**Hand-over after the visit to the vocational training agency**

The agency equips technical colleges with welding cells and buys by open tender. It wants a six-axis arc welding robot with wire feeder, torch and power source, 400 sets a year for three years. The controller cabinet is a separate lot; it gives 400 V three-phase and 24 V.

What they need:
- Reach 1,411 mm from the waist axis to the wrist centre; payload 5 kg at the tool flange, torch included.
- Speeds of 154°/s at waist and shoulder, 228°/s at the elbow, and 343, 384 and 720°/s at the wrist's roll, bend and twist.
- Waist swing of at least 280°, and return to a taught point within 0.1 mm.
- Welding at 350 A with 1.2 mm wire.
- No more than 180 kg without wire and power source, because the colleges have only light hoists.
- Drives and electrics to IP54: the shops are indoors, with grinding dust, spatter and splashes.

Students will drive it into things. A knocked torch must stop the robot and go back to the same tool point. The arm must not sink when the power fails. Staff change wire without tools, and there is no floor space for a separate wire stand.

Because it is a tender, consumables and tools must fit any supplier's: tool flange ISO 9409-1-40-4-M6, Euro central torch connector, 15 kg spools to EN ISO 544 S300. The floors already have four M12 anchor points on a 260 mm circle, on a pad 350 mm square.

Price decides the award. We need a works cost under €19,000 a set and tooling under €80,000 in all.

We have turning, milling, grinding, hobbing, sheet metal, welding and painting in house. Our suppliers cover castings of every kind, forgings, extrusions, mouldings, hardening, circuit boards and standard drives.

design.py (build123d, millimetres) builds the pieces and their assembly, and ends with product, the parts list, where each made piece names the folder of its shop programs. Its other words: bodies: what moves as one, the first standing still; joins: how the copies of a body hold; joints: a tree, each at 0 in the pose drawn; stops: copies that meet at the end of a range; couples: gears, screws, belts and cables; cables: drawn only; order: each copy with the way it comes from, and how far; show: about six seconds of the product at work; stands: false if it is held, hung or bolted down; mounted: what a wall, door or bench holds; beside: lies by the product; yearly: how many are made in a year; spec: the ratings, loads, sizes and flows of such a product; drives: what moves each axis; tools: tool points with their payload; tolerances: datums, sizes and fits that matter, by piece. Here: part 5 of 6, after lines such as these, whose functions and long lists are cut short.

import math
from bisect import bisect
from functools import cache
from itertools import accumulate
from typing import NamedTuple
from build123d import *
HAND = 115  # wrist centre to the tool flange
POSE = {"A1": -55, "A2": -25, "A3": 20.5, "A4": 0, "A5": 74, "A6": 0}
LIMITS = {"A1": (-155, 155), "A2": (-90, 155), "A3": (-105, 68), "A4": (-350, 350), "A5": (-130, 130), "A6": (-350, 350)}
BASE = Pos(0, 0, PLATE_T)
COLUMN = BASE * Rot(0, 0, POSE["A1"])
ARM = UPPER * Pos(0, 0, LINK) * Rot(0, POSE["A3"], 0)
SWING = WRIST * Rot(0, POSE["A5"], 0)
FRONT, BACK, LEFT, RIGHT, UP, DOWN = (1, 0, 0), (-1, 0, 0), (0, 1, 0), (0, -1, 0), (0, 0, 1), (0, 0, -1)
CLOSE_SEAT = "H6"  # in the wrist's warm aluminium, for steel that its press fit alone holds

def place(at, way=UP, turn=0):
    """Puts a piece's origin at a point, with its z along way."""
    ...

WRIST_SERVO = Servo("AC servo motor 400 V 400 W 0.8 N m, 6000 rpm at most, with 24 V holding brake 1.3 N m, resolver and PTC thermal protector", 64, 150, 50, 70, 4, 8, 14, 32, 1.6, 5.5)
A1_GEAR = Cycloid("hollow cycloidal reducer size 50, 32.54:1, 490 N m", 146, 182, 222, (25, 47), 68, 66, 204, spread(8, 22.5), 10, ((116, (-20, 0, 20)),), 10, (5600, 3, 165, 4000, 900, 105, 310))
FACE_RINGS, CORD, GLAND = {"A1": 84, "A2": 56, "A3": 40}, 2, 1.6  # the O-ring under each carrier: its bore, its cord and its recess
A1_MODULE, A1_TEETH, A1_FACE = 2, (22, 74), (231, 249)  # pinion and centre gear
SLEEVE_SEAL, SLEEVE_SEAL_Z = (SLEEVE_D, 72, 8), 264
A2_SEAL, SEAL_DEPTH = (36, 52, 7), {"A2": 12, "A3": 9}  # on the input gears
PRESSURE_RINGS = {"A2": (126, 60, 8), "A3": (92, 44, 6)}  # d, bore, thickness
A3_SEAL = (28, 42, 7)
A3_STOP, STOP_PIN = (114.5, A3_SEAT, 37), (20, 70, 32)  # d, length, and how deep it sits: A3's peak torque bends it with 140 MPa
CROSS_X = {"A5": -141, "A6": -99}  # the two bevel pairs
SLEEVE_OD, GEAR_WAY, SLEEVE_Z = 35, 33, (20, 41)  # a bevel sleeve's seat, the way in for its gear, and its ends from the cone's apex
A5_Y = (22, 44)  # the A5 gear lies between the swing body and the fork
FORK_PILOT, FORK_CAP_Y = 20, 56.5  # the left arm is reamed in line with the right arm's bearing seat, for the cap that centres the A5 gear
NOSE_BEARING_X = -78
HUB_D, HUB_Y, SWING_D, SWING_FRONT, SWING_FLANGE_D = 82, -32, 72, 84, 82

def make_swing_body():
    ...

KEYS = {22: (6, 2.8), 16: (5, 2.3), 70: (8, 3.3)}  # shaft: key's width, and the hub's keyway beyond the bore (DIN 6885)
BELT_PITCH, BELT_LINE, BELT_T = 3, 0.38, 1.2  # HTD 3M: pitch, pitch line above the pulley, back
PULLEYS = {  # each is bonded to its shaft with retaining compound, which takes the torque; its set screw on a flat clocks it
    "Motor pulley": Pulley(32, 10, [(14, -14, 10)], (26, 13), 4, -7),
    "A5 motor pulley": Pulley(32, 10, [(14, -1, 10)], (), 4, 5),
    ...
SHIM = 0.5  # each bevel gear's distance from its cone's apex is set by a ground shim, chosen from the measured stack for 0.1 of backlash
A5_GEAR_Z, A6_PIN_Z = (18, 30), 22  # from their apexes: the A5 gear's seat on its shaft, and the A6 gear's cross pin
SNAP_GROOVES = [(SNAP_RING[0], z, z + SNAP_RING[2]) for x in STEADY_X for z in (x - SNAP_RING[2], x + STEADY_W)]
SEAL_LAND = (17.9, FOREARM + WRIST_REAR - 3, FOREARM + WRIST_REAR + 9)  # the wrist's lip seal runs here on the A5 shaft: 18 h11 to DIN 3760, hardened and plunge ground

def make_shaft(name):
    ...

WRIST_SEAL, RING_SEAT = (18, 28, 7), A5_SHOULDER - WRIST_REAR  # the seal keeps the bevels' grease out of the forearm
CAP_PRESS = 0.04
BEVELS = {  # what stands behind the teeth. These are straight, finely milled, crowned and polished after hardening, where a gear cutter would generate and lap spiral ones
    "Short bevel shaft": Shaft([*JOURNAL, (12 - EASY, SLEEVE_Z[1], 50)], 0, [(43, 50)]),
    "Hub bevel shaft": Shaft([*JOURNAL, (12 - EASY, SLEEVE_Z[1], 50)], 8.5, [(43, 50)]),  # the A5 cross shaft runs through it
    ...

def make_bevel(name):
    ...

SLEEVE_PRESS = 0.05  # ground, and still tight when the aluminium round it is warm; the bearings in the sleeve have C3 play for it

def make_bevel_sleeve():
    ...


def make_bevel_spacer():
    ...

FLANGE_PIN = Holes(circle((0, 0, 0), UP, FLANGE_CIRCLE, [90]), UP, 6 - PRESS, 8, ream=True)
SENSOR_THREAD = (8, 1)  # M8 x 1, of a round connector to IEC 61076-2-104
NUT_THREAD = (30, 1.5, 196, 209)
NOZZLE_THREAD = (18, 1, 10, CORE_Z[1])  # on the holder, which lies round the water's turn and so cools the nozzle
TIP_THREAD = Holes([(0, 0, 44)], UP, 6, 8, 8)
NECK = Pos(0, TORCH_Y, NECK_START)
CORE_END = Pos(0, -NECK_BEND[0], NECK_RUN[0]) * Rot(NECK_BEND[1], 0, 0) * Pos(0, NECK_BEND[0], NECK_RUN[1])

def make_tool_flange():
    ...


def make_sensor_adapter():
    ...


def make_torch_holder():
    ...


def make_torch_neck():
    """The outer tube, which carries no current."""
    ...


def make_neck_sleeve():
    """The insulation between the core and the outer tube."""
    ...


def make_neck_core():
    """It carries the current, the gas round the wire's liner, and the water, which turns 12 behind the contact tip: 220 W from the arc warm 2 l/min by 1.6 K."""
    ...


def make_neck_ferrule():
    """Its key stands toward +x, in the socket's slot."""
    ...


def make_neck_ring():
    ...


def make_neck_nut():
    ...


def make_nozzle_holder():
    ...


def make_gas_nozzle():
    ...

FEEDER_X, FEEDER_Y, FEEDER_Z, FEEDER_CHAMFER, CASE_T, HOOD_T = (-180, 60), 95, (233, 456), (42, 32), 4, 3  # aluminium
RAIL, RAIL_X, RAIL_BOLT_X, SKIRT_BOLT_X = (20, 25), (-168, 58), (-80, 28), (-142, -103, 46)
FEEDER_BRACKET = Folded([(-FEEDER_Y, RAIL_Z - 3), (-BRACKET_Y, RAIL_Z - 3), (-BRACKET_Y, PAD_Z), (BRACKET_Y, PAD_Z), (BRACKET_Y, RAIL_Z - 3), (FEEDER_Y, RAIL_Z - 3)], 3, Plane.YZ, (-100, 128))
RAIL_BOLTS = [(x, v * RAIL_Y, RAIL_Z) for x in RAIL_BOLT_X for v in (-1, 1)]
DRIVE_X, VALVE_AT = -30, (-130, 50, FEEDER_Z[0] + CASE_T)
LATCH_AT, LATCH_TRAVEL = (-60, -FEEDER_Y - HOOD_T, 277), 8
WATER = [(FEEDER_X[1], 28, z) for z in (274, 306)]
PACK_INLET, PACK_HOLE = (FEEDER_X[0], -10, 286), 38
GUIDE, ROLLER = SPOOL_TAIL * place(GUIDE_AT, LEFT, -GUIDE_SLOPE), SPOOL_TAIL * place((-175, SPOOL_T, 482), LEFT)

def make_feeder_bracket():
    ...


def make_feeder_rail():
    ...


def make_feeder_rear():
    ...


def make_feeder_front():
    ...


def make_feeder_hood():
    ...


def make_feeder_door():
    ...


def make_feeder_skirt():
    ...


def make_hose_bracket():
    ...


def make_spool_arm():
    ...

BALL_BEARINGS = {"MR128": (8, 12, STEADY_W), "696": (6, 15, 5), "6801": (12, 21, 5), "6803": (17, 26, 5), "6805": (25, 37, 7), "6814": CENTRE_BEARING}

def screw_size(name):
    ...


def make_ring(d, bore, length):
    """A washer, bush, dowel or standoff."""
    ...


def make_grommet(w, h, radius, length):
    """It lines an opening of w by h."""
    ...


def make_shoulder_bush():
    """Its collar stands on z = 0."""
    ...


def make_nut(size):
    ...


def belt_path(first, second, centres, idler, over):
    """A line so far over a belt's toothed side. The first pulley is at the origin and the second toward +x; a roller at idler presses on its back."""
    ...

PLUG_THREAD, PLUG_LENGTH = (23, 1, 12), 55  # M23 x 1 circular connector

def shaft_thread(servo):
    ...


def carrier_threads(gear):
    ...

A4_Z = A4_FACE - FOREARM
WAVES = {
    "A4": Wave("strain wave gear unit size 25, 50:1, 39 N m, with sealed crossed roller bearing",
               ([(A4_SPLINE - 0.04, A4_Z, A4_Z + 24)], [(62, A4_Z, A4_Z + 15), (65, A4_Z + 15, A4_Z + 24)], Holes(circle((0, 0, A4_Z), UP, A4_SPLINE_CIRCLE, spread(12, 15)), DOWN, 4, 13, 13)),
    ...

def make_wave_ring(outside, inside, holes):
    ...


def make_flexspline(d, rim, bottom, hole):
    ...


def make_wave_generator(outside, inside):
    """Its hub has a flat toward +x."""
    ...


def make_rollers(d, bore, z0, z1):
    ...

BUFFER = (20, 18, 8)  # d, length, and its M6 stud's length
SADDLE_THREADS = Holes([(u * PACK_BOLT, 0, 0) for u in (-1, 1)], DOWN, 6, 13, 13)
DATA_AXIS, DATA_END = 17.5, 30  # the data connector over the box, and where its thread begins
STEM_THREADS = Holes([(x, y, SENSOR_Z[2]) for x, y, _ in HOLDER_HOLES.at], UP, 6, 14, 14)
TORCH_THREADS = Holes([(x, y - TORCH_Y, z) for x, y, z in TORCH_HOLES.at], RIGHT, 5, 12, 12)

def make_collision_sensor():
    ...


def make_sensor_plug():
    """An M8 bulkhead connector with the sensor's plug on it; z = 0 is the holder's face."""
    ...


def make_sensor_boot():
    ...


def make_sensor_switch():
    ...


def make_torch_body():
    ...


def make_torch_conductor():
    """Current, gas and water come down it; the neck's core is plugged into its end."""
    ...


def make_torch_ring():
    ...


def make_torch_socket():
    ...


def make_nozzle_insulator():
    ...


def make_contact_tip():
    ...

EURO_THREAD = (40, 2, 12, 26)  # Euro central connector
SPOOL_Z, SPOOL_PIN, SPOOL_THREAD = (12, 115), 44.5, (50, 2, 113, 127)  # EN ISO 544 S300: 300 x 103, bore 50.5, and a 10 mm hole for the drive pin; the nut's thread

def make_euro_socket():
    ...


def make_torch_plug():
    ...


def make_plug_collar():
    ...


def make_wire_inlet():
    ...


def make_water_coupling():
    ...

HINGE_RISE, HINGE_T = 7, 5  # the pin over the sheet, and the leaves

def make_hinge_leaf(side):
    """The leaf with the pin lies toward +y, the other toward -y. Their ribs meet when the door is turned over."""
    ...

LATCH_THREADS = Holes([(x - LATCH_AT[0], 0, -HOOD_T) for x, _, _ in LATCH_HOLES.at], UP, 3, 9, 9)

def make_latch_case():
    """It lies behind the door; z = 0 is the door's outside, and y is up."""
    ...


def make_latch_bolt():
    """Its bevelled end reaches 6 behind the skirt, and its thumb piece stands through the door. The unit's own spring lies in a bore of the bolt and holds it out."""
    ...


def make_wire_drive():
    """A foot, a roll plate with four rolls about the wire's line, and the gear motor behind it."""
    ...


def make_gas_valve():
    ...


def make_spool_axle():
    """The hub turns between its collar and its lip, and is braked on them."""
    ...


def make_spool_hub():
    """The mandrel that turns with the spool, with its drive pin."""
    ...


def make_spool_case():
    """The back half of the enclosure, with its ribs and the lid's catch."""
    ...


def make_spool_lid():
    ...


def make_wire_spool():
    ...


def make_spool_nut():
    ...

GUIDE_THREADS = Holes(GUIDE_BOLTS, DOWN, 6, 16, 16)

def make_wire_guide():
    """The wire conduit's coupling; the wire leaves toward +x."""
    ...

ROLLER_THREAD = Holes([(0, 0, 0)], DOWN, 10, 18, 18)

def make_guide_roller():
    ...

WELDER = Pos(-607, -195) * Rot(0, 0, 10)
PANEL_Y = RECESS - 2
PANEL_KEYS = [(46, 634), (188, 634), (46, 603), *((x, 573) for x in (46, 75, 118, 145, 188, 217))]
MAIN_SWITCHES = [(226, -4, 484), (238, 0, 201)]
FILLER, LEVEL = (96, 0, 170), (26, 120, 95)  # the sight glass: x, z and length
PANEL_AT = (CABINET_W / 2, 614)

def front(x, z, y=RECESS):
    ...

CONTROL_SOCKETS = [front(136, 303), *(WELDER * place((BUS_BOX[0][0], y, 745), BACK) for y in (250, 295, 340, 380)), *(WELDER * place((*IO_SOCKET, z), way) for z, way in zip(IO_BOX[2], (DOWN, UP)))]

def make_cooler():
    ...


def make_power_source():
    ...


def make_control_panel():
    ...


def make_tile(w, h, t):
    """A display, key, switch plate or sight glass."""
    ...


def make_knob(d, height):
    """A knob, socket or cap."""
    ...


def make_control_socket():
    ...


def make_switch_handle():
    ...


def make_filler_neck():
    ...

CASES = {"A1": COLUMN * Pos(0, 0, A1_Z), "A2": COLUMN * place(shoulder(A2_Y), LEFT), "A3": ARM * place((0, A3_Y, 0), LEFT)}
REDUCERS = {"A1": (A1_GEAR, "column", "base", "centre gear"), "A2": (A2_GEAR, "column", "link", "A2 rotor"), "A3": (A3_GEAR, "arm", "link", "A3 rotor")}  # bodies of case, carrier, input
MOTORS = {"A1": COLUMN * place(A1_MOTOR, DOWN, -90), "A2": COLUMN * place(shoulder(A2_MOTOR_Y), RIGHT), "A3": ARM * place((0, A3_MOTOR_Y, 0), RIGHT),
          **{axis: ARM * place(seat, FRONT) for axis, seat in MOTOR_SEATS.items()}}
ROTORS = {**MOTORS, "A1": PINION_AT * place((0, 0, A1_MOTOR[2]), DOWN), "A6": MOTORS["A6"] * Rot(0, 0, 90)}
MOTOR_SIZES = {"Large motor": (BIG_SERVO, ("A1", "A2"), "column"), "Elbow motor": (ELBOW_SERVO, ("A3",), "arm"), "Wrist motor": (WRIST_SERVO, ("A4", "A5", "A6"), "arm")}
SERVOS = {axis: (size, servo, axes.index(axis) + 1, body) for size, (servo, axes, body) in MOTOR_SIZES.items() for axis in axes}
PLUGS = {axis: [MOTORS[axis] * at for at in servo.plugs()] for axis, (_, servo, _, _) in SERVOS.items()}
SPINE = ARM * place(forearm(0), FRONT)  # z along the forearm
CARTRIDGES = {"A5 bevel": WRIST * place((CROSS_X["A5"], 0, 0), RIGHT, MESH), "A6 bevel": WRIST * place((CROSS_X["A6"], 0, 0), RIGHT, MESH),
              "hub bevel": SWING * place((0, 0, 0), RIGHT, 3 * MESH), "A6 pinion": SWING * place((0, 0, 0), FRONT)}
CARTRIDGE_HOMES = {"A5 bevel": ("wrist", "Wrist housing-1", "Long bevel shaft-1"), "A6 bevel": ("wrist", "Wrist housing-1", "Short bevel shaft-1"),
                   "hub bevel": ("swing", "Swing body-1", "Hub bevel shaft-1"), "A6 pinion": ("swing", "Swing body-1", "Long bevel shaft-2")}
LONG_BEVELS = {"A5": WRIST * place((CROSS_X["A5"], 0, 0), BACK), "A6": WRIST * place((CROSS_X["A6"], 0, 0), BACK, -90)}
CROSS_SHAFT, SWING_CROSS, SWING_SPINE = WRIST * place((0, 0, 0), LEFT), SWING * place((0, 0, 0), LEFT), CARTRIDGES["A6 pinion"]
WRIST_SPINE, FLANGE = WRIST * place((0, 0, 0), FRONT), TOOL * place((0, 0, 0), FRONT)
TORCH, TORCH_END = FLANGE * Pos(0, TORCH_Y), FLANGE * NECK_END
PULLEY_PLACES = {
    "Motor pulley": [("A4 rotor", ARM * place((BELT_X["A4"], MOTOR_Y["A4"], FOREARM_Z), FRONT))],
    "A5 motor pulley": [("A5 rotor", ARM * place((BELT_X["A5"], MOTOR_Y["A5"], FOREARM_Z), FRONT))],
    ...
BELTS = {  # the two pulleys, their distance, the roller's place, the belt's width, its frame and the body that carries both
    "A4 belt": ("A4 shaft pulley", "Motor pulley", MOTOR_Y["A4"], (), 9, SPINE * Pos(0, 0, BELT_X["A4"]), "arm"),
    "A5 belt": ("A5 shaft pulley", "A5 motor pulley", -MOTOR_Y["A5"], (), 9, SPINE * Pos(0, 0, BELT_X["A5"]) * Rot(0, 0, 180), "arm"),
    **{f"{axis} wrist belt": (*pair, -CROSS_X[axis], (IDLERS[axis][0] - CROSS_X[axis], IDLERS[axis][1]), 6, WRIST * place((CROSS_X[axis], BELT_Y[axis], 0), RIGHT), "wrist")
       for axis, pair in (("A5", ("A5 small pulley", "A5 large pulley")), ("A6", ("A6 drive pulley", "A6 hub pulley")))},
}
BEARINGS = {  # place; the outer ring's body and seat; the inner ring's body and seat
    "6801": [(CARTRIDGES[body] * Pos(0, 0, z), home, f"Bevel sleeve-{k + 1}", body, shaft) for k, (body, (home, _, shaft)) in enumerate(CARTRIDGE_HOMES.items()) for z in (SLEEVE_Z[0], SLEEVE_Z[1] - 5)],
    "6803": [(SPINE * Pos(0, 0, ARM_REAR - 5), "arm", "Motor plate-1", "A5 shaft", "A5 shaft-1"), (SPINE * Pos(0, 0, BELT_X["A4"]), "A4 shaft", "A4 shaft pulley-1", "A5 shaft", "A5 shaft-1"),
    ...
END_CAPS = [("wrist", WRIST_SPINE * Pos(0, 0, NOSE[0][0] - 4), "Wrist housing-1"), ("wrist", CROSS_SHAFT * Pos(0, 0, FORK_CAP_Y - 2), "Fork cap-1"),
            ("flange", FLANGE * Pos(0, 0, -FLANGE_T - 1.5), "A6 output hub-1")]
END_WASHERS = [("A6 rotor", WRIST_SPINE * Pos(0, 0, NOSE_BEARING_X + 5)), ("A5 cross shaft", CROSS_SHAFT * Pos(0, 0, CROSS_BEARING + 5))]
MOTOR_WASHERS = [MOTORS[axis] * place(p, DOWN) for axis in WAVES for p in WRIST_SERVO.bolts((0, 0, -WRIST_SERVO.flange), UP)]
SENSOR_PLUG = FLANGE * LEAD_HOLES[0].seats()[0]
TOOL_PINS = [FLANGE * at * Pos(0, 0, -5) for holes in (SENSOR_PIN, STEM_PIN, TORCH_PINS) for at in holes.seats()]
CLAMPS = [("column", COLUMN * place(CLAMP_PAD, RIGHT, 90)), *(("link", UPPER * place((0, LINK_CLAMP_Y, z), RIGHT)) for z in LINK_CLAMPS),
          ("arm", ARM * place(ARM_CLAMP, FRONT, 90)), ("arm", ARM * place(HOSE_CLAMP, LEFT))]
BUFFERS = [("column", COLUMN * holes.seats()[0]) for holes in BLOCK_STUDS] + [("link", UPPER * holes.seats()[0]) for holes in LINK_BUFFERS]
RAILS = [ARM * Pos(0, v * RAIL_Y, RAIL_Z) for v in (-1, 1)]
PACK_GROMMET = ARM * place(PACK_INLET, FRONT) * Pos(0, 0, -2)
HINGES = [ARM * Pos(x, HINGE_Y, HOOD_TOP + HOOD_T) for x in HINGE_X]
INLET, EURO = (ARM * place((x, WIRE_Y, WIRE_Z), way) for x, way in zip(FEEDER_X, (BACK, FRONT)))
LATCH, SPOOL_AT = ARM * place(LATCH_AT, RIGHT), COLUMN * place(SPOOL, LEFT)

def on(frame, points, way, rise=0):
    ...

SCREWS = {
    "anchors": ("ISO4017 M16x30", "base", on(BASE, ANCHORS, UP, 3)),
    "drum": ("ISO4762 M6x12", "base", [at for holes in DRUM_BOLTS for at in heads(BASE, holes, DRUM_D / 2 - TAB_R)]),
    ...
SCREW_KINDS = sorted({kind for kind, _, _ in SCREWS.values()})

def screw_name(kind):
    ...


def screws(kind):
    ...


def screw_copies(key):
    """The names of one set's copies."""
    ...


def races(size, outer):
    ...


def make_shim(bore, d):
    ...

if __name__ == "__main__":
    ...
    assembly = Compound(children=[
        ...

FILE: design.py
        LONG_BEVELS["A6"] * make_bevel("A6 bevel gear"),  # A6 bevel gear-1
        LONG_BEVELS["A6"] * place((-8, 0, A6_PIN_Z), FRONT) * make_ring(3, 0, 16),  # Cross pin-1
        LONG_BEVELS["A5"] * Pos(0, 0, A5_GEAR_Z[1]) * make_shim(17, 19.8),  # A5 shim-1
        WRIST_SPINE * Pos(0, 0, NOSE_BEARING_X - SHIM) * make_shim(6, 8.8),  # A6 shim-1
        *[at * Pos(0, 0, SLEEVE_Z[0] - SHIM) * make_shim(12, 14.6) for at in CARTRIDGES.values()],  # Bevel shim
        *[at * make_bevel_sleeve() for at in CARTRIDGES.values()],  # Bevel sleeve
        *[at * make_bevel_spacer() for at in CARTRIDGES.values()],  # Bevel spacer
        *[CARTRIDGES[body] * make_bevel("Long bevel shaft") for body in ("A5 bevel", "A6 pinion")],  # Long bevel shaft
        CARTRIDGES["A6 bevel"] * make_bevel("Short bevel shaft"),  # Short bevel shaft-1
        CARTRIDGES["hub bevel"] * make_bevel("Hub bevel shaft"),  # Hub bevel shaft-1
        CROSS_SHAFT * make_shaft("A5 cross shaft"),  # A5 cross shaft-1
        SWING_CROSS * make_wave_ring(*WAVES["A5"].spline),  # A5 circular spline-1
        CROSS_SHAFT * make_wave_ring(*WAVES["A5"].output),  # A5 hub-1
        CROSS_SHAFT * make_flexspline(*WAVES["A5"].cup),  # A5 flexspline-1
        CROSS_SHAFT * make_wave_generator(*WAVES["A5"].generator),  # A5 wave generator-1
        SWING_CROSS * make_rollers(*WAVES["A5"].rollers),  # A5 crossed roller bearing-1
        SWING * make_swing_body(),  # Swing body-1
        SWING_SPINE * make_wave_ring(*WAVES["A6"].spline),  # A6 circular spline-1
        FLANGE * Pos(0, 0, -HAND) * make_wave_ring(*WAVES["A6"].output),  # A6 output hub-1
        FLANGE * Pos(0, 0, -HAND) * make_flexspline(*WAVES["A6"].cup),  # A6 flexspline-1
        SWING_SPINE * make_wave_generator(*WAVES["A6"].generator),  # A6 wave generator-1
        SWING_SPINE * make_rollers(*WAVES["A6"].rollers),  # A6 crossed roller bearing-1
        FLANGE * make_tool_flange(),  # Tool flange-1

        *races("MR128", False),  # Bearing MR128 inner
        *races("MR128", True),  # Bearing MR128 outer
        *races("696", False),  # Bearing 696 inner
        *races("696", True),  # Bearing 696 outer
        *races("6801", False),  # Bearing 6801 inner
        *races("6801", True),  # Bearing 6801 outer
        *races("6803", False),  # Bearing 6803 inner
        *races("6803", True),  # Bearing 6803 outer
        *races("6805", False),  # Bearing 6805 inner
        *races("6805", True),  # Bearing 6805 outer
        *races("6814", False),  # Bearing 6814 inner
        *races("6814", True),  # Bearing 6814 outer

        FLANGE * Pos(FLANGE_PIN.at[0]) * Pos(0, 0, -6) * make_ring(6, 0, 12),  # Flange dowel-1
        FLANGE * make_sensor_adapter(),  # Sensor adapter-1
        FLANGE * make_collision_sensor(),  # Collision sensor-1
        FLANGE * make_sensor_boot(),  # Sensor boot-1
        FLANGE * make_sensor_switch(),  # Sensor switch-1
        FLANGE * make_torch_holder(),  # Torch holder-1
        *[at * make_ring(4, 0, 10) for at in TOOL_PINS],  # Tool dowel
        SENSOR_PLUG * make_sensor_plug(),  # Sensor plug-1
        TORCH * make_torch_body(),  # Torch body-1
        TORCH * make_torch_conductor(),  # Torch conductor-1
        TORCH * make_torch_ring(),  # Torch ring-1
        TORCH * make_torch_socket(),  # Torch socket-1
        TORCH * make_neck_nut(),  # Neck nut-1
        TORCH * Pos(0, 0, 220) * make_neck_ring(),  # Neck ring-1
        TORCH * make_neck_ferrule(),  # Neck ferrule-1
        FLANGE * NECK * make_torch_neck(),  # Torch neck-1
        TORCH_END * make_nozzle_holder(),  # Nozzle holder-1
        FLANGE * NECK * make_neck_sleeve(),  # Neck sleeve-1
        FLANGE * NECK * make_neck_core(),  # Neck core-1
        TORCH_END * make_nozzle_insulator(),  # Nozzle insulator-1
        TORCH_END * make_contact_tip(),  # Contact tip-1
        TORCH_END * make_gas_nozzle(),  # Gas nozzle-1

        ARM * make_feeder_bracket(),  # Feeder bracket-1
        *[at * make_feeder_rail() for at in RAILS],  # Feeder rail
        ARM * make_feeder_rear(),  # Feeder rear-1
        ARM * make_feeder_front(),  # Feeder front-1
        ARM * make_feeder_hood(),  # Feeder hood-1
        ARM * make_feeder_door(),  # Feeder door-1
        ARM * make_hose_bracket(),  # Hose bracket-1
        ARM * make_feeder_skirt(),  # Feeder skirt-1
        *[at * make_hinge_leaf(1) for at in HINGES],  # Hinge leaf
        *[at * make_hinge_leaf(-1) for at in HINGES],  # Hinge flap
        LATCH * make_latch_case(),  # Latch case-1
        LATCH * make_latch_bolt(),  # Latch bolt-1
        PACK_GROMMET * make_grommet(PACK_HOLE, PACK_HOLE, 0, CASE_T + 4),  # Pack grommet-1
        ARM * make_wire_drive(),  # Wire drive-1
        ARM * Pos(VALVE_AT) * make_gas_valve(),  # Gas valve-1
        INLET * make_wire_inlet(),  # Wire inlet-1
        EURO * make_euro_socket(),  # Euro socket-1
        EURO * make_torch_plug(),  # Torch plug-1
        EURO * make_plug_collar(),  # Plug collar-1
        *[at * make_water_coupling() for at in on(ARM, WATER, FRONT)],  # Water coupling
        *[at * make_nut(8) for at in on(ARM, WATER, BACK, CASE_T)],  # Coupling nut
        *[at * make_nut(5) for at in on(ARM, RAIL_BOLTS, DOWN, FEEDER_BRACKET.t)],  # Feeder nut
        *[at * make_shoulder_bush() for at in on(ARM, RAIL_BOLTS, UP, RAIL[1] + CASE_T)],  # Shoulder bush
        COLUMN * make_spool_arm(),  # Spool arm-1
        SPOOL_AT * make_spool_axle(),  # Spool axle-1
        SPOOL_AT * make_spool_case(),  # Spool case-1
        SPOOL_AT * make_spool_hub(),  # Spool hub-1
        SPOOL_AT * make_wire_spool(),  # Wire spool-1
        SPOOL_AT * make_spool_nut(),  # Spool nut-1
        SPOOL_AT * make_spool_lid(),  # Spool lid-1
        COLUMN * GUIDE * make_wire_guide(),  # Wire guide-1
        COLUMN * ROLLER * make_guide_roller(),  # Guide roller-1

        WELDER * make_cooler(),  # Water cooler-1
        WELDER * make_power_source(),  # Power source-1
        front(*PANEL_AT) * make_control_panel(),  # Control panel-1

        *[front(x, 661, PANEL_Y) * make_tile(54, 27, 1.5) for x in (86, 147)],  # Display
        *[front(x, z, PANEL_Y) * make_tile(20, 20, 1.5) for x, z in PANEL_KEYS],  # Panel key
        front(222, 638, PANEL_Y) * make_knob(30, 22),  # Panel knob-1
        *[front(x, z, y) * make_tile(60, 60, 8) for x, y, z in MAIN_SWITCHES],  # Switch plate
        *[front(x, z, y - 8) * make_switch_handle() for x, y, z in MAIN_SWITCHES],  # Switch handle
        front(57, 303) * make_knob(42, 28),  # Plus socket-1
        front(220, 303) * make_knob(42, 28),  # Minus socket-1
        *[at * make_control_socket() for at in CONTROL_SOCKETS],  # Control socket
        WELDER * Pos(FILLER) * make_filler_neck(),  # Filler neck-1
        WELDER * Pos(FILLER) * Pos(0, -32, 14) * make_knob(46, 24),  # Filler cap-1
        front(*LEVEL[:2], 0) * make_tile(9, LEVEL[2], 1.5),  # Level gauge-1

        *screws("ISO4017 M10x20"),  # ISO4017 M10x20, thread lock
        *screws("ISO4017 M16x30"),  # ISO4017 M16x30
        *screws("ISO4026 M3x6"),  # ISO4026 M3x6, thread lock
        *screws("ISO4026 M3x10"),  # ISO4026 M3x10, thread lock
        *screws("ISO4026 M4x4"),  # ISO4026 M4x4, thread lock
        *screws("ISO4026 M4x5"),  # ISO4026 M4x5, thread lock
        *screws("ISO4026 M4x6"),  # ISO4026 M4x6, thread lock
        *screws("ISO4026 M5x6"),  # ISO4026 M5x6, thread lock
        *screws("ISO4026 M6x6"),  # ISO4026 M6x6, thread lock
        *screws("ISO4026 M8x10"),  # ISO4026 M8x10, thread lock
        *screws("ISO4762 M3x12"),  # ISO4762 M3x12
        *screws("ISO4762 M3x20"),  # ISO4762 M3x20
        *screws("ISO4762 M4x12"),  # ISO4762 M4x12, thread lock
        *screws("ISO4762 M4x14"),  # ISO4762 M4x14
        *screws("ISO4762 M4x16"),  # ISO4762 M4x16
        *screws("ISO4762 M4x25"),  # ISO4762 M4x25
        *screws("ISO4762 M5x8"),  # ISO4762 M5x8
        *screws("ISO4762 M5x20"),  # ISO4762 M5x20
        *screws("ISO4762 M5x45"),  # ISO4762 M5x45
        *screws("ISO4762 M6x8"),  # ISO4762 M6x8
        *screws("ISO4762 M6x12"),  # ISO4762 M6x12, thread lock
        *screws("ISO4762 M6x16"),  # ISO4762 M6x16, thread lock
        *screws("ISO4762 M6x20"),  # ISO4762 M6x20, thread lock
        *screws("ISO4762 M6x25"),  # ISO4762 M6x25
        *screws("ISO4762 M6x30"),  # ISO4762 M6x30, thread lock
        *screws("ISO4762 M6x35"),  # ISO4762 M6x35
        *screws("ISO4762 M6x40"),  # ISO4762 M6x40, thread lock
        *screws("ISO4762 M6x90"),  # ISO4762 M6x90
        *screws("ISO4762 M8x20"),  # ISO4762 M8x20, thread lock
        *screws("ISO4762 M8x25"),  # ISO4762 M8x25
        *screws("ISO4762 M8x35"),  # ISO4762 M8x35, thread lock
        *screws("ISO4762 M8x40"),  # ISO4762 M8x40
        *screws("ISO4762 M10x35"),  # ISO4762 M10x35
        *screws("ISO4762 M10x40"),  # ISO4762 M10x40
        *screws("ISO4762 M10x70"),  # ISO4762 M10x70
        *screws("ISO7380 M3x5"),  # ISO7380 M3x5, thread lock
        *screws("ISO7380 M3x8"),  # ISO7380 M3x8, thread lock
        *screws("ISO7380 M3x10"),  # ISO7380 M3x10
        *screws("ISO7380 M4x8"),  # ISO7380 M4x8, thread lock
        *screws("ISO7380 M4x10"),  # ISO7380 M4x10, thread lock
        *screws("ISO7380 M4x16"),  # ISO7380 M4x16, thread lock
        *screws("ISO7380 M4x30"),  # ISO7380 M4x30, thread lock
        *screws("ISO7380 M5x16"),  # ISO7380 M5x16, thread lock
        *screws("ISO7380 M6x8"),  # ISO7380 M6x8
    ])


# ---------------------------------------------------------------- product
ORANGE, BLACK, STEEL = "#f26a1b paint", "black paint", "steel"


def made(name, material, finish, threads=()):
    return name, {"folder": name.lower().replace(" ", "_"), "material": material, "finish": finish, **({"threads": threads} if threads else {})}


def bought(name, what, finish, material, grams, threads=()):
    return name, {"bought": what, "finish": finish, "material": material, "grams": round(grams, 1), **({"threads": threads} if threads else {})}


def thread(male, d, pitch, start, end):
    return [{"male": male, "d": d, "pitch": pitch, "from": start, "to": end}]


def along_z(male, d, pitch, z0, z1):
    return thread(male, d, pitch, (0, 0, z0), (0, 0, z1))


def motor_pieces(size):
    servo = MOTOR_SIZES[size][0]
    stubs = [t for at in servo.plugs() for t in thread(True, *PLUG_THREAD[:2], tuple(at.position), tuple((at * Pos(0, 0, PLUG_THREAD[2])).position))]
    parts = (("housing", BLACK, "aluminium", 0.24), ("stator", "copper", "electrical steel", 0.36), ("rotor", STEEL, "steel", 0.24), ("brake", "blackened steel", "steel", 0.11),
             ("resolver", "brass", "steel", 0.02), ("bearing", STEEL, "bearing steel", 0.015))
    threads = {"housing": stubs, "rotor": shaft_thread(servo).threads() * (servo.shaft in KEYS)}
    return [bought(f"{size} {part}", servo.name, finish, material, 1000 * servo.kilos * share, threads.get(part)) for part, finish, material, share in parts]


def reducer_pieces(axis):
    gear = REDUCERS[axis][0]
    parts = (("reducer case", "blackened steel" if axis == "A1" else ORANGE, "steel"), ("reducer O-ring", "black rubber", "rubber NBR"), ("main bearing", STEEL, "bearing steel"),
             ("carrier", STEEL, "steel"), ("cycloid disc", STEEL, "bearing steel"), ("crank", STEEL, "bearing steel"), ("input gear", STEEL, "steel"))
    return [bought(f"{axis} {part}", gear.name, finish, material, grams, carrier_threads(gear).threads() * (part == "carrier")) for (part, finish, material), grams in zip(parts, gear.grams)]


def wave_pieces(axis):
    wave = WAVES[axis]
    taps = lambda ring: ring[2].threads() if ring[2].tap else ()
    parts = (("circular spline", STEEL if axis == "A4" else ORANGE, 0.42, taps(wave.spline)), (WAVE_OUTPUTS[axis], ORANGE if axis == "A5" else STEEL, 0.36, taps(wave.output)),
             ("flexspline", STEEL, 0.03, ()), ("wave generator", STEEL, 0.12, ()), ("crossed roller bearing", STEEL, 0.07, ()))
    return [bought(f"{axis} {part}", wave.name, finish, "steel", 1000 * wave.kilos * share, threads) for part, finish, share, threads in parts]


def belt_piece(name):
    *way, width = BELTS[name][:5]
    length = BELT_PITCH * round(belt_path(*way, BELT_LINE).length / BELT_PITCH)
    return bought(name, f"timing belt HTD {length}-3M-{width}, 3 mm pitch", "black rubber", "rubber CR", length * width * 0.0025)


WAVE_OUTPUTS = {"A4": "output ring", "A5": "hub", "A6": "output hub"}
WELDER_UNIT = "pulse MIG/MAG power source 400 V 350 A on its water cooler"
WELDER_PARTS = {"Water cooler": (BLACK, "steel", 19000, 1), "Power source": (BLACK, "steel", 44000, 1), "Control panel": ("#2c2e33 plastic", "PC", 90, 1), "Display": ("#70757a plastic", "PC", 3, 2),
                "Panel key": ("white plastic", "PC", 1, len(PANEL_KEYS)), "Panel knob": ("#f26a3b plastic", "ABS", 8, 1), "Switch plate": ("#f2d21b plastic", "PC", 30, 2),
                "Switch handle": ("#d0202a plastic", "PC", 25, 2), "Plus socket": ("#a01820 plastic", "PA6", 70, 1), "Minus socket": ("black plastic", "PA6", 70, 1),
                "Control socket": ("chrome", "zinc", 40, len(CONTROL_SOCKETS)), "Filler neck": ("white plastic", "HDPE", 30, 1), "Filler cap": ("black plastic", "PP", 10, 1), "Level gauge": ("#c8d0d4 plastic", "PC", 2, 1)}
LATCH_UNIT = "spring slide latch 46 x 44"
SENSOR_UNIT, TORCH_UNIT = "torch collision sensor with 24 V break contact", "water-cooled robot MIG torch body 350 A with hose pack"
NECK_UNIT = "water-cooled robot torch neck 350 A, 24 degrees, keyed, with insulated outer tube"
POWER_UNIT = "power inlet, heavy-duty connector 10 B with hood and locking lever: 20 poles 500 V 16 A, and 12 poles 10 A for the brakes"
IDLER_UNIT, HOLDER_UNIT = "belt tension roller 22 x 6 on a sealed ball bearing, with eccentric", "wire spool holder for 15 kg spools, with fixed axle, turning hub with friction brake, drive pin and nut"
SEALED = {"MR128": ("", 1.1), "6801": (" C3", 6), "6803": ("", 8), "6805": ("", 22), "6814": ("", 135)}  # clearance class and grams

PIECES = dict([
    made("Floor plate", "mild steel S235", "#30343c paint"), made("Base", "ductile iron", ORANGE), made("Cable sleeve", "steel C45", "blackened steel"),
    *(made(name, "mild steel S235", BLACK) for name in ("Drum cover", "Left drum cover")),
    made("Junction box", "aluminium A356", BLACK), made("Box lid", "steel DC01", BLACK), made("Box gasket", "rubber NBR", "black rubber"), made("Resolver board", "FR4", "green"),
    *(made(name, "case-hardening steel 16MnCr5", STEEL) for name in ("A1 pinion", "Centre gear")),
    # The aluminium castings are used as cast, at 85 MPa yield, since the shop cannot solution-treat them
    *(made(name, "aluminium A356", ORANGE) for name in ("Column", "Link arm", "Arm", "Wrist housing", "Wrist cover", "Swing body")),
    *(made(name, "mild steel S235", "blackened steel") for name in ("Buffer block", "Stop dog")), made("Motor plate", "aluminium 6061-T6", BLACK), made("A4 housing", "aluminium 6061-T6", ORANGE),
    *(made(name, "aluminium 7075-T6", "aluminium") for name in PULLEYS), *(made(name, "steel C45", STEEL) for name in ("A4 shaft", "A5 shaft")),
    *(made(name, "hardened shaft steel", STEEL) for name in ("A6 shaft", "A5 cross shaft")), made("Fork cap", "steel C45", "blackened steel"),
    *(made(name, "alloy steel 42CrMo4", STEEL) for name in BEVELS), made("Bevel sleeve", "steel C45", "blackened steel"), made("Centring ring", "aluminium 7075-T6", "aluminium"),
    *(made(f"{axis} pressure ring", "steel C45", ORANGE) for axis in PRESSURE_RINGS), made("Bevel spacer", "steel C45", STEEL), made("Bearing retainer", "steel DC01", "zinc steel"),
    made("Wrist gasket", "rubber NBR", "black rubber"), made("Tool flange", "steel C45", STEEL), made("Sensor adapter", "aluminium 6061-T6", "#2a2a2e paint"),
    made("Torch holder", "aluminium 6061-T6", "aluminium"), made("Feeder rail", "phenolic laminate", "black plastic"),
    made("Feeder bracket", "steel DC01", "zinc steel"), *(made(name, "aluminium 5052-H32", BLACK) for name in ("Feeder rear", "Feeder front", "Feeder hood", "Feeder door", "Feeder skirt")),
    *(made(name, "mild steel S235", BLACK) for name in ("Hose bracket", "Clamp bracket", "Spool arm")),

    *(piece for size in MOTOR_SIZES for piece in motor_pieces(size)), *(piece for axis in REDUCERS for piece in reducer_pieces(axis)),
    bought("A1 input bearing", A1_GEAR.name, STEEL, "bearing steel", 130),
    *(piece for axis in WAVES for piece in wave_pieces(axis)), *map(belt_piece, BELTS),
    *((screw_name(kind), {"bought": kind, **({"finish": ORANGE} if kind in ("ISO4762 M8x40", "ISO4762 M8x35", "ISO4762 M6x30", "ISO4762 M6x25") else {})}) for kind in SCREW_KINDS),
    *((f"Bearing 696 {ring}", {"bought": "BEARING 696"}) for ring in ("inner", "outer")),
    *(bought(f"Bearing {size} {ring}", "deep groove ball bearing {}{}, {} x {} x {}".format(size, "-2RS" * (size != "6814") + play, *BALL_BEARINGS[size]), STEEL, "bearing steel", grams * share)
      for size, (play, grams) in SEALED.items() for ring, share in (("inner", 1 / 3), ("outer", 2 / 3))),
    *((name, {"bought": what}) for name, what in (("Standoff", "STANDOFF M3x8"), ("Anchor washer", "ISO7089 M16"), ("Foot dowel", "ISO2338 8x20"), ("Plate dowel", "ISO2338 5x16"),
                                                  ("Flange dowel", "ISO2338 6x12"), ("Coupling nut", "ISO4032 M8"), ("Feeder nut", "ISO7040 M5"), ("Stop dowel", "ISO2338 10x30"),
                                                  ("Tool dowel", "ISO2338 4x10"), ("Cross pin", "ISO2338 3x16"), ("Motor washer", "ISO7089 M4"))),
    *((f"{axis} dowel", {"bought": "ISO2338 {}x{}".format(*REDUCERS[axis][0].dowel)}) for axis in PRESSURE_RINGS),
    *((name, {**bought(name, what, "blackened steel", "spring steel", grams)[1], "flexible": True})
      for name, what, grams in (("Circlip", "circlip DIN 471 24 x 1.2", 1.8), ("Snap ring", "round wire snap ring DIN 7993 A 8", 0.1))),
    bought("Pack clamp", "saddle clamp 40 for hose packs, with two M6 inserts", "black plastic", "PA6", 28, SADDLE_THREADS.threads()),
    bought("Stop pin", "hardened dowel pin ISO 8734 A {} x {}".format(*STOP_PIN), STEEL, "bearing steel 100Cr6", 172),
    *((f"{axis} face O-ring", {"bought": f"ORING {bore}x{CORD}"}) for axis, bore in FACE_RINGS.items()),
    *(bought(f"{axis} seal", "radial shaft seal {} x {} x {}".format(*size), "black rubber", "rubber FKM", size[1] / 4) for axis, size in (("A1", SLEEVE_SEAL), ("A2", A2_SEAL), ("A3", A3_SEAL), ("Wrist", WRIST_SEAL))),
    bought("End washer", "hardened washer 8 x 3.2 x 1", STEEL, "steel", 0.3), bought("Coupling", "metal bellows coupling 32 x 36.5, 4.5 N m, clamp hubs bored 14 and 8", "aluminium", "aluminium", 52),
    *(bought(f"{name} shim", f"ground shim ring {size}, 0.3 to 0.7 thick", STEEL, "spring steel", grams) for name, size, grams in (("A5", "17 x 19.8", 0.3), ("A6", "6 x 8.8", 0.1), ("Bevel", "12 x 14.6", 0.2))),
    bought("Idler eccentric", IDLER_UNIT, STEEL, "steel", 6), bought("Idler roller", IDLER_UNIT, STEEL, "bearing steel", 13), bought("Idler spacer", "spacer 10 x 4.2 x 11", "aluminium", "aluminium", 2),
    bought("Bumper", "push-in polyurethane bumper 10 x 9", "black rubber", "TPU", 1), bought("Belt cap", "sealing end cap 32 x 5", "black rubber", "rubber NBR", 3),
    bought("Bearing sleeve", "rubber bearing sleeve 12 x 13.2 x 4.5, with two lips", "black rubber", "rubber NBR", 0.1), bought("Shoulder bush", "insulating shoulder bush for M5, 7 x 10 with collar 12 x 2", "black plastic", "PA6-GF30", 0.5),
    *(bought(f"{name} grommet", what, "black rubber", "rubber NBR", grams) for name, what, grams in (("Window", "edge grommet for a 64 x 40 opening", 5), ("Lead", "grommet for a 30 mm hole", 3), ("Pack", "grommet for a 38 mm hole", 3))),
    bought("Nose cap", "sealing end cap 16 x 4", "black rubber", "rubber NBR", 0.8),
    bought("Motor plug", "M23 circular connector, keyed, 20 A", "#b8b4a8 paint", "zinc", 75, along_z(False, *PLUG_THREAD[:2], 0, PLUG_THREAD[2])),
    bought("Power socket", POWER_UNIT, BLACK, "aluminium", 210), bought("Power plug", POWER_UNIT, BLACK, "aluminium", 330),
    bought("Data socket", "power inlet 24 V with RS-485, M23 connector, 17 poles, in a low housing", BLACK, "aluminium", 150,
           thread(True, *PLUG_THREAD[:2], (0, DATA_END + 1 + PLUG_THREAD[2], DATA_AXIS), (0, DATA_END + 1, DATA_AXIS))),
    bought("Data plug", "M23 circular connector, keyed, 17 poles", "chrome", "zinc", 75, along_z(False, *PLUG_THREAD[:2], 0, PLUG_THREAD[2])),
    bought("Buffer", "polyurethane stop buffer 20 x 18 with M6 stud", "white plastic", "TPU", 9, along_z(True, 6, 1, 0, -BUFFER[2])),
    bought("Eye bolt", "eye bolt DIN 580 M12", ORANGE, "steel", 175, along_z(True, 12, 1.75, 0, -18)), bought("Earth lug", "ring cable lug M6 for earth lead", "zinc steel", "copper", 4),
    bought("Conduit clamp", "conduit clamp for NW 36", "black plastic", "PA6", 35), bought("Harness clamp", "split cable clamp grommet 40 for six cables", "black rubber", "rubber NBR", 16),
    bought("Collision sensor", SENSOR_UNIT, "aluminium", "aluminium", 600, STEM_THREADS.threads()), bought("Sensor boot", SENSOR_UNIT, "black rubber", "rubber", 10),
    bought("Sensor switch", SENSOR_UNIT, "black plastic", "PA6", 25), bought("Torch body", TORCH_UNIT, "black plastic", "PA6-GF30", 370, TORCH_THREADS.threads()),
    bought("Torch ring", TORCH_UNIT, "aluminium", "aluminium", 85), bought("Torch socket", TORCH_UNIT, "brass", "brass", 80, along_z(True, *NUT_THREAD[:2], NUT_THREAD[3] - 1, NUT_THREAD[2] - 2)),
    bought("Torch conductor", TORCH_UNIT, "brass", "brass", 210), bought("Sensor plug", "M8 bulkhead connector with plug, 3 poles", "chrome", "brass", 18, along_z(True, *SENSOR_THREAD, 0, -8)),
    bought("Torch neck", NECK_UNIT, "brass", "brass", 60), bought("Neck sleeve", NECK_UNIT, "white plastic", "PTFE", 12), bought("Neck core", NECK_UNIT, "copper", "copper", 120, thread(False, 6, 1, *(tuple((CORE_END * Pos(0, 0, z)).position) for z in (TIP_THREAD.at[0][2], TIP_THREAD.at[0][2] - TIP_THREAD.tap)))),
    bought("Neck ferrule", NECK_UNIT, "chrome", "brass", 60), bought("Neck nut", NECK_UNIT, "aluminium", "aluminium", 50, along_z(False, *NUT_THREAD)), bought("Neck ring", NECK_UNIT, "#3050b0 plastic", "PA6-GF30", 1.5),
    bought("Nozzle holder", NECK_UNIT, "brass", "brass", 60, along_z(True, *NOZZLE_THREAD[:2], *NOZZLE_THREAD[:1:-1])), bought("Nozzle insulator", NECK_UNIT, "white plastic", "ceramic", 2),
    bought("Gas nozzle", "conical gas nozzle M18 x 1, mouth 14", "chrome", "copper", 50, along_z(False, *NOZZLE_THREAD)), bought("Contact tip", "contact tip M6 for 1.2 mm wire", "copper", "copper", 10, along_z(True, 6, 1, 44, 38)),
    *(bought(name, "hinge 50 x 44, opening 180 degrees", "black plastic", "PA6-GF30", 11) for name in ("Hinge leaf", "Hinge flap")),
    bought("Latch case", LATCH_UNIT, "black plastic", "PA6-GF30", 24, LATCH_THREADS.threads()), bought("Latch bolt", LATCH_UNIT, "black plastic", "PA6-GF30", 3),
    bought("Wire drive", "four-roll wire drive on an insulated foot, with gear motor 42 V 90 W and encoder", "aluminium", "aluminium", 2300), bought("Gas valve", "solenoid gas valve 24 V 6 W", "brass", "brass", 160),
    bought("Wire inlet", "wire conduit quick coupling with flange", "black plastic", "PA6-GF30", 210),
    bought("Euro socket", "Euro central socket 500 A", "black plastic", "PA6-GF30", 190, along_z(True, *EURO_THREAD[:2], EURO_THREAD[3], EURO_THREAD[2])),
    bought("Torch plug", "Euro central plug 500 A with bend guard", "black plastic", "PA6-GF30", 330, along_z(False, *EURO_THREAD[:2], EURO_THREAD[2] + 1, EURO_THREAD[3])),
    bought("Plug collar", "Euro central plug 500 A with bend guard", "aluminium", "aluminium", 70),
    bought("Water coupling", "water quick coupling DN 5 with M8 bulkhead", "brass", "brass", 55, along_z(True, 8, 1.25, 0, -12)),
    bought("Spool axle", HOLDER_UNIT, "zinc steel", "steel", 370), bought("Spool case", HOLDER_UNIT, "#3a3d44 plastic", "PP", 380),
    bought("Spool hub", HOLDER_UNIT, "black plastic", "PA6-GF30", 180, along_z(True, *SPOOL_THREAD[:2], *SPOOL_THREAD[:1:-1])),
    bought("Spool nut", HOLDER_UNIT, "black plastic", "PA6-GF30", 35, along_z(False, *SPOOL_THREAD[:2], SPOOL_Z[1], SPOOL_THREAD[3])), bought("Spool lid", "snap-on dust lid for spool D300", "#3a3d44 plastic", "PP", 380),
    ("Wire spool", {**bought("", "welding wire 1.2 mm on spool D300, 15 kg", "copper", "steel", 15700)[1], "prop": True}),
    bought("Wire guide", "wire conduit outlet with bend guard", "black plastic", "PA6-GF30", 160, GUIDE_THREADS.threads()),
    bought("Guide roller", "insulating wire guide roller 30 x 40 with M10 axle", "#b89a5a plastic", "PA6-GF30", 45, ROLLER_THREAD.threads()),
    *(bought(name, WELDER_UNIT, *row[:3]) for name, row in WELDER_PARTS.items()),
])


def one(*names):
    return [f"{name}-1" for name in names]


def many(name, count, first=1):
    return [f"{name}-{first + k}" for k in range(count)]


def motor(axis):
    """A motor's copies; the rotor is the last."""
    size, _, n, _ = SERVOS[axis]
    return [*(f"{size} {part}-{n}" for part in ("housing", "stator", "brake", "resolver")), *many(f"{size} bearing", 2, 2 * n - 1), f"{size} rotor-{n}"]


def plugs(axis):
    return many("Motor plug", 2, 2 * list(PLUGS).index(axis) + 1)


def reducer(axis):
    """A reducer's copies: those that turn with the case, with the carrier, and with the input."""
    return ([*one(f"{axis} reducer case", f"{axis} reducer O-ring"), *many(f"{axis} main bearing", 2)],
            [f"{axis} carrier-1", *many(f"{axis} cycloid disc", 2), *many(f"{axis} crank", 3), *one("A1 input bearing") * (axis == "A1")], one(f"{axis} input gear"))


def wave(axis):
    return one(*(f"{axis} {part}" for part in ("circular spline", WAVE_OUTPUTS[axis], "flexspline", "wave generator", "crossed roller bearing")))


def bearing(size, n=1):
    return [f"Bearing {size} outer-{n}", f"Bearing {size} inner-{n}"]


WELDER_COPIES = [copy for name, row in WELDER_PARTS.items() for copy in many(name, row[3])]
TORCH_COPIES = one("Torch body", "Torch conductor", "Torch ring", "Torch socket")
NECK_COPIES = one("Torch neck", "Neck sleeve", "Neck core", "Neck ferrule", "Neck nut", "Neck ring", "Nozzle holder", "Nozzle insulator")
BODIES = {
    "base": one("Base"),
    "column": [*one("Column", "A1 seal", "A2 seal", "Buffer block", "Eye bolt", "Spool arm", "Spool axle", "Spool case", "Spool lid", "Wire guide", "Guide roller", "Window grommet", "Lead grommet"),
               *many("Earth lug", 2), *many("Stop dowel", 2, 3)],
    "spool": one("Spool hub", "Spool nut", "Wire spool"),
    "link": one("Link arm", "A2 face O-ring", "A3 face O-ring", "A2 pressure ring", "A3 pressure ring", "A2 dowel", "A3 dowel", "Pack clamp"),
    "arm": [*one("Arm", "A3 seal", "Stop pin", "Clamp bracket", "Motor plate", "A4 housing", "Bearing retainer", "A4 circular spline", "Feeder bracket", "Feeder rear", "Feeder front", "Feeder hood", "Feeder skirt", "Hose bracket",
                 "Pack grommet", "Wire drive", "Gas valve", "Wire inlet", "Euro socket", "Torch plug", "Plug collar"),
            *(copy for name in ("Plate dowel", "Feeder rail", "Hinge leaf", "Water coupling", "Coupling nut", "Belt cap") for copy in many(name, 2)),
            *many("Feeder nut", 4), *many("Shoulder bush", 4), *many("Motor washer", len(MOTOR_WASHERS)), "Earth lug-4"],
    "door": [*one("Feeder door", "Latch case"), *many("Hinge flap", 2)], "latch": one("Latch bolt"),
    "wrist": [*one("Wrist housing", "Wrist gasket", "Wrist cover", "Centring ring", "Wrist seal", "Fork cap", "Idler spacer", "A4 output ring", "A4 flexspline", "A4 crossed roller bearing", "A5 hub", "A5 flexspline"),
              *(copy for name in ("Idler eccentric", "Idler roller", "Bumper") for copy in many(name, 2))],
    "swing": one("Swing body", "A5 circular spline", "A5 crossed roller bearing", "A6 circular spline", "A6 crossed roller bearing"),
    "flange": [*one("Tool flange", "A6 output hub", "A6 flexspline", "Flange dowel", "Sensor adapter", "Collision sensor", "Sensor boot", "Sensor switch", "Sensor plug", "Torch holder", "Contact tip", "Gas nozzle"),
               *TORCH_COPIES, *NECK_COPIES, *many("Tool dowel", len(TOOL_PINS))],
    "centre gear": one("Centre gear"), "A1 rotor": one("A1 pinion"), "A2 rotor": [], "A3 rotor": [], "A4 rotor": [], "A5 rotor": [],
    "A6 rotor": one("Coupling", "A6 shaft", "A6 bevel gear", "Cross pin", "A6 shim") + many("Snap ring", len(SNAP_GROOVES)),
    "A4 shaft": one("A4 shaft", "A4 wave generator", "Circlip"), "A5 shaft": [*one("A5 shaft", "A5 bevel gear", "A5 shim"), *many("Bearing sleeve", 3)], "A5 cross shaft": one("A5 cross shaft", "A5 wave generator"),
    "A5 bevel": [], "A6 bevel": [], "hub bevel": [], "A6 pinion": one("A6 wave generator"),
}
MEMBERS = [
    *((body, screw_copies(key)) for key, (_, body, _) in SCREWS.items()),
    *(row for axis, (*_, body) in SERVOS.items() for row in ((body, motor(axis)[:-1] + plugs(axis)), (f"{axis} rotor", motor(axis)[-1:]))),
    *(row for axis, (_, *bodies) in REDUCERS.items() for row in zip(bodies, reducer(axis))),
    *((body, [copy]) for size, rows in BEARINGS.items() for k, row in enumerate(rows) for body, copy in zip(row[1::2], bearing(size, k + 1))),
    *(row for k, (body, (home, _, shaft)) in enumerate(CARTRIDGE_HOMES.items()) for row in ((home, [f"Bevel sleeve-{k + 1}"]), (body, [shaft, f"Bevel shim-{k + 1}", f"Bevel spacer-{k + 1}"]))),
    *((body, [f"{name}-{k + 1}"]) for name, rows in {**PULLEY_PLACES, "Conduit clamp": CLAMPS, "Buffer": BUFFERS, "Nose cap": END_CAPS, "End washer": END_WASHERS}.items() for k, (body, *_) in enumerate(rows)),
    *((row[-1], one(name)) for name, row in BELTS.items()),
]
JOINS = [
    # The inner rings on the A6 shaft, the cross shaft and the A5 shaft's rear end are pushed on by hand, with a transition fit
    *([copy, seat, "snap" if seat in many("Bearing sleeve", 3) else "press"] for size, rows in BEARINGS.items() for k, row in enumerate(rows) for seat, copy in zip(row[2::2], bearing(size, k + 1))),
    *([f"Bevel sleeve-{k + 1}", housing, "press"] for k, (_, housing, _) in enumerate(CARTRIDGE_HOMES.values())),
    *([f"Nose cap-{k + 1}", seat, "press"] for k, (_, _, seat) in enumerate(END_CAPS)),
    *([copy, seat, "press"] for copies, seat in (
        ([*one("Cable sleeve"), *many("Stop dowel", 2)], "Base-1"), (one("Harness clamp"), "Junction box-1"), (many("Foot dowel", 2), "Floor plate-1"), (many("Standoff", 4), "Box lid-1"),
        ([*one("A1 seal", "A2 seal", "Window grommet", "Lead grommet"), *many("Stop dowel", 2, 3)], "Column-1"),
        ([*one("A3 seal", "Stop pin"), *many("Plate dowel", 2), *many("Belt cap", 2)], "Arm-1"), (one("Pack grommet"), "Feeder rear-1"),
        (one("Centring ring"), "A4 output ring-1"), (one("Wrist seal"), "Centring ring-1"), ([*one("Fork cap"), *many("Bumper", 2)], "Wrist housing-1"), (one("Flange dowel"), "Tool flange-1"),
        (one("A4 wave generator"), "A4 shaft-1"), (many("Bearing sleeve", 3), "A5 shaft-1"), (one("Cross pin"), "A6 bevel gear-1"), (one("Cross pin"), "A6 shaft-1"),
        (one("Tool dowel"), "Sensor adapter-1"), (many("Tool dowel", 3, 2), "Torch holder-1")) for copy in copies),
    *([f"{hub}-1", shaft, "glue"] for hub, shaft in (  # retaining compound: 15 N m and more on the smallest seat, against 1.5 from the brake
        ("Motor pulley", motor("A4")[-1]), ("A5 motor pulley", motor("A5")[-1]), ("A4 shaft pulley", "A4 shaft-1"), ("A5 shaft pulley", "A5 shaft-1"), ("A5 bevel gear", "A5 shaft-1"),
        ("A5 small pulley", "Long bevel shaft-1"), ("A5 large pulley", "A5 cross shaft-1"), ("A6 drive pulley", "Short bevel shaft-1"), ("A6 hub pulley", "Hub bevel shaft-1"))),
    ["Coupling-1", motor("A6")[-1], "clamp"], ["Coupling-1", "A6 shaft-1", "clamp"],
    ["Spool lid-1", "Spool case-1", "snap"], ["Circlip-1", "A4 shaft-1", "snap"], *([ring, "A6 shaft-1", "snap"] for ring in many("Snap ring", len(SNAP_GROOVES))),
]


def held(d, size, ra, *points):
    """Round faces that are held closer than the shop's usual fits, each by a point on its axis."""
    return [{"at": list(at), "d": d, "size": size, "ra": ra} for at in points]


SLEEVE_MIDDLE, CAP_MIDDLE = (SLEEVE_Z[0] - HUB_Y) / 2, (A5_Y[1] + FORK_CAP_Y) / 2
TOLERANCES = {
    "Bevel sleeve": held(SLEEVE_OD + SLEEVE_PRESS, "h5", 0.4, (0, 0, SLEEVE_MIDDLE)),
    "Fork cap": held(FORK_PILOT + CAP_PRESS, [-0.01, 0.003], 0.8, (0, 0, CAP_MIDDLE)),
    "Wrist housing": held(SLEEVE_OD, CLOSE_SEAT, 0.8, *((x, -SLEEVE_MIDDLE, 0) for x in CROSS_X.values())) + held(FORK_PILOT, CLOSE_SEAT, 0.8, (0, CAP_MIDDLE, 0)),
    "Swing body": held(SLEEVE_OD, CLOSE_SEAT, 0.8, (0, -SLEEVE_MIDDLE, 0), (SLEEVE_MIDDLE, 0, 0)),
    "A5 shaft": held(SEAL_LAND[0], "js7", 0.4, (0, 0, sum(SEAL_LAND[1:]) / 2)),
}


def point(frame, at=(0, 0, 0)):
    return [round(v, 3) for v in (frame * Pos(at)).position]


def toward(frame, way=UP):
    return [round(v, 6) for v in ((frame * Pos(way)).position - frame.position).normalized()]


def hinge(name, on_body, moves, frame, way=UP):
    limits = {"range": [end - POSE[name] for end in LIMITS[name]]} if name in LIMITS else {}
    return {"name": name, "type": "hinge", "on": on_body, "moves": moves, "at": point(frame), "axis": toward(frame, way), **limits}


def spindle(body, on_body, frame, way=UP):
    return hinge(body, on_body, body, frame, way)


# The A5 and A6 shafts are listed on the wrist, whose turn they take with them; their motors stand on the arm. The controller adds A4's turn to both, and A5's to A6
# The ranges of A4 to A6 are the bare robot's: with the torch on, its hose allows less.
JOINTS = [
    hinge("A1", "base", "column", CASES["A1"]), hinge("A2", "column", "link", CASES["A2"]), hinge("A3", "link", "arm", CASES["A3"]),
    hinge("A4", "arm", "wrist", WRIST_SPINE * Pos(0, 0, A4_Z)), hinge("A5", "wrist", "swing", CROSS_SHAFT), hinge("A6", "swing", "flange", FLANGE),
    spindle("centre gear", "column", COLUMN * Pos(0, 0, A1_FACE[0])), *(spindle(f"{axis} rotor", SERVOS[axis][3], ROTORS[axis], DOWN) for axis in list(SERVOS)[:5]),
    spindle("A4 shaft", "arm", SPINE, DOWN), spindle("A5 shaft", "wrist", SPINE, DOWN), spindle("A6 rotor", "wrist", SPINE, DOWN), spindle("A5 cross shaft", "wrist", CROSS_SHAFT, DOWN),
    *(spindle(body, home, CARTRIDGES[body]) for body, (home, _, _) in CARTRIDGE_HOMES.items()),
    {**spindle("spool", "column", SPOOL_AT), "holds_by": ["Spool hub-1", "Spool axle-1"]},
    {**hinge("door", "arm", "door", HINGES[0] * Pos(0, 0, HINGE_RISE), BACK), "range": [0, 180], "after": {"latch": LATCH_TRAVEL}, "holds_by": ["Latch bolt-1", "Feeder skirt-1"]},
    {"name": "latch", "type": "slide", "on": "door", "moves": "latch", "at": point(LATCH), "axis": toward(ARM), "range": [0, LATCH_TRAVEL], "holds_by": ["Latch bolt-1", "Latch case-1"]},
]
STOPS = [{"joint": "door", "at": 180, "between": ["Hinge flap-1", "Hinge leaf-1"]}, {"joint": "latch", "at": 0, "between": ["Latch bolt-1", "Latch case-1"]},
         {"joint": "latch", "at": LATCH_TRAVEL, "between": ["Latch bolt-1", "Latch case-1"]}]


def couple(follows, drive, follower, driver, **words):
    return {"follows": follows, "drive": drive, "between": [follower, driver], **words}


COUPLES = [
    *(couple(REDUCERS[axis][3], axis, f"{axis} input gear-1", f"{axis} crank-1", ratio=ratio, unit=True) for axis, ratio in (("A1", 32.54), ("A2", 121), ("A3", -105))),
    couple("A1 rotor", "centre gear", "A1 pinion-1", "Centre gear-1", ratio=-A1_TEETH[1] / A1_TEETH[0]),
    *(couple(body, axis, f"{axis} wave generator-1", f"{axis} {output}-1", ratio=ratio, unit=True) for axis, body, output, ratio in (
        ("A4", "A4 shaft", "flexspline", 50), ("A5", "A5 cross shaft", "circular spline", -81), ("A6", "A6 pinion", "flexspline", -50))),
    couple("A4 rotor", "A4 shaft", "Motor pulley-1", "A4 shaft pulley-1", belt="A4 belt-1"),
    couple("A5 bevel", "A5 cross shaft", "A5 small pulley-1", "A5 large pulley-1", belt="A5 wrist belt-1"),
    couple("A5 shaft", "A5 bevel", "A5 bevel gear-1", "Long bevel shaft-1", ratio=-1),
    couple("A5 rotor", "A5 shaft", "A5 motor pulley-1", "A5 shaft pulley-1", belt="A5 belt-1"),
    couple("hub bevel", "A6 pinion", "Hub bevel shaft-1", "Long bevel shaft-2", ratio=-1),
    couple("A6 bevel", "hub bevel", "A6 drive pulley-1", "A6 hub pulley-1", belt="A6 wrist belt-1"),
    couple("A6 rotor", "A6 bevel", "A6 bevel gear-1", "Short bevel shaft-1", ratio=-1),
]
RATINGS = {"A1": (420, 1100, 154), "A2": (465, 1300, 154), "A3": (167, 412, 228), "A4": (39, 98, 343), "A5": (21, 44, 384), "A6": (16, 34, 720)}  # N m rated and peak, degrees a second


def put(copies, frame=BASE, way=UP, travel=60):
    return {"put": [copies] if isinstance(copies, str) else copies, "from": toward(frame, way), "travel": travel}


def first(*copies):
    return {"put": list(copies)}


def screwed(key, deeper=0):
    """One step for each direction in a set of screws."""
    kind, _, places = SCREWS[key]
    return [{"put": [copy for copy, at in zip(screw_copies(key), places) if tuple(toward(at)) == way], "from": list(way), "travel": screw_size(kind)[1] + 2 + deeper}
            for way in dict.fromkeys(tuple(toward(at)) for at in places)]


def led_in(copy, *moves):
    """A piece that is brought in round a corner; the moves lead from its place outward."""
    return {"put": [copy], "path": [[round(v, 3) for v in Vector(way) * length] for way, length in moves]}


def from_the_side(copies, places, axis, length):
    """Pieces on a circle, with little room above them: in toward its axis, then home."""
    across = lambda at: (at.position - axis.position) - Vector(toward(axis)) * (at.position - axis.position).dot(Vector(toward(axis)))
    return [led_in(copy, (toward(at), length), (across(at).normalized(), 120)) for copy, at in zip(copies, places)]


def built(name, steps, frame, way, travel):
    """Builds a group aside and puts it in."""
    return [{"group": name, "steps": steps}, put(f"@{name}", frame, way, travel)]


def cartridge(body, home, way, *more):
    k, frame = list(CARTRIDGES).index(body) + 1, CARTRIDGES[body]
    steps = [first(f"Bevel sleeve-{k}"), put(bearing("6801", 2 * k - 1), frame, DOWN, 8), put(f"Bevel spacer-{k}", frame, UP, 18), put(bearing("6801", 2 * k), frame, UP, 8),
             put(f"Bevel shim-{k}", frame, DOWN, 5), put(CARTRIDGE_HOMES[body][2], frame, DOWN, 45), *more]
    return built(f"{body} cartridge", steps, home, way, 110)

def motor_in(axis, *first_steps):
    """A motor, with what goes onto its shaft before."""
    steps = built(f"{axis} motor", [first(*motor(axis)), *first_steps], MOTORS[axis], DOWN, 75) if first_steps else [put(motor(axis), MOTORS[axis], DOWN, 75)]
    washers = [led_in(f"Motor washer-{4 * list(WAVES).index(axis) + k + 1}", (toward(MOTORS[axis], DOWN), 3), (toward(MOTORS[axis], (0, y, 0)), 60))
               for k, (_, y, _) in enumerate(WRIST_SERVO.bolts((0, 0, 0), UP))] if axis in WAVES else []
    return [*steps, *washers, *screwed(f"{axis} motor"), *(led_in(plug, (toward(at), 14), (toward(MOTORS[axis], RIGHT), 45), (toward(MOTORS[axis], DOWN), 130)) for plug, at in zip(plugs(axis), PLUGS[axis]))]


def reducer_in(axis):
    return [put(sum(reducer(axis), []), CASES[axis], DOWN, 130), *screwed(f"{axis} case")]


def clamped(k):
    return [put(f"Conduit clamp-{k}", CLAMPS[k - 1][1], UP, 20), *screwed(f"clamp {k}")]
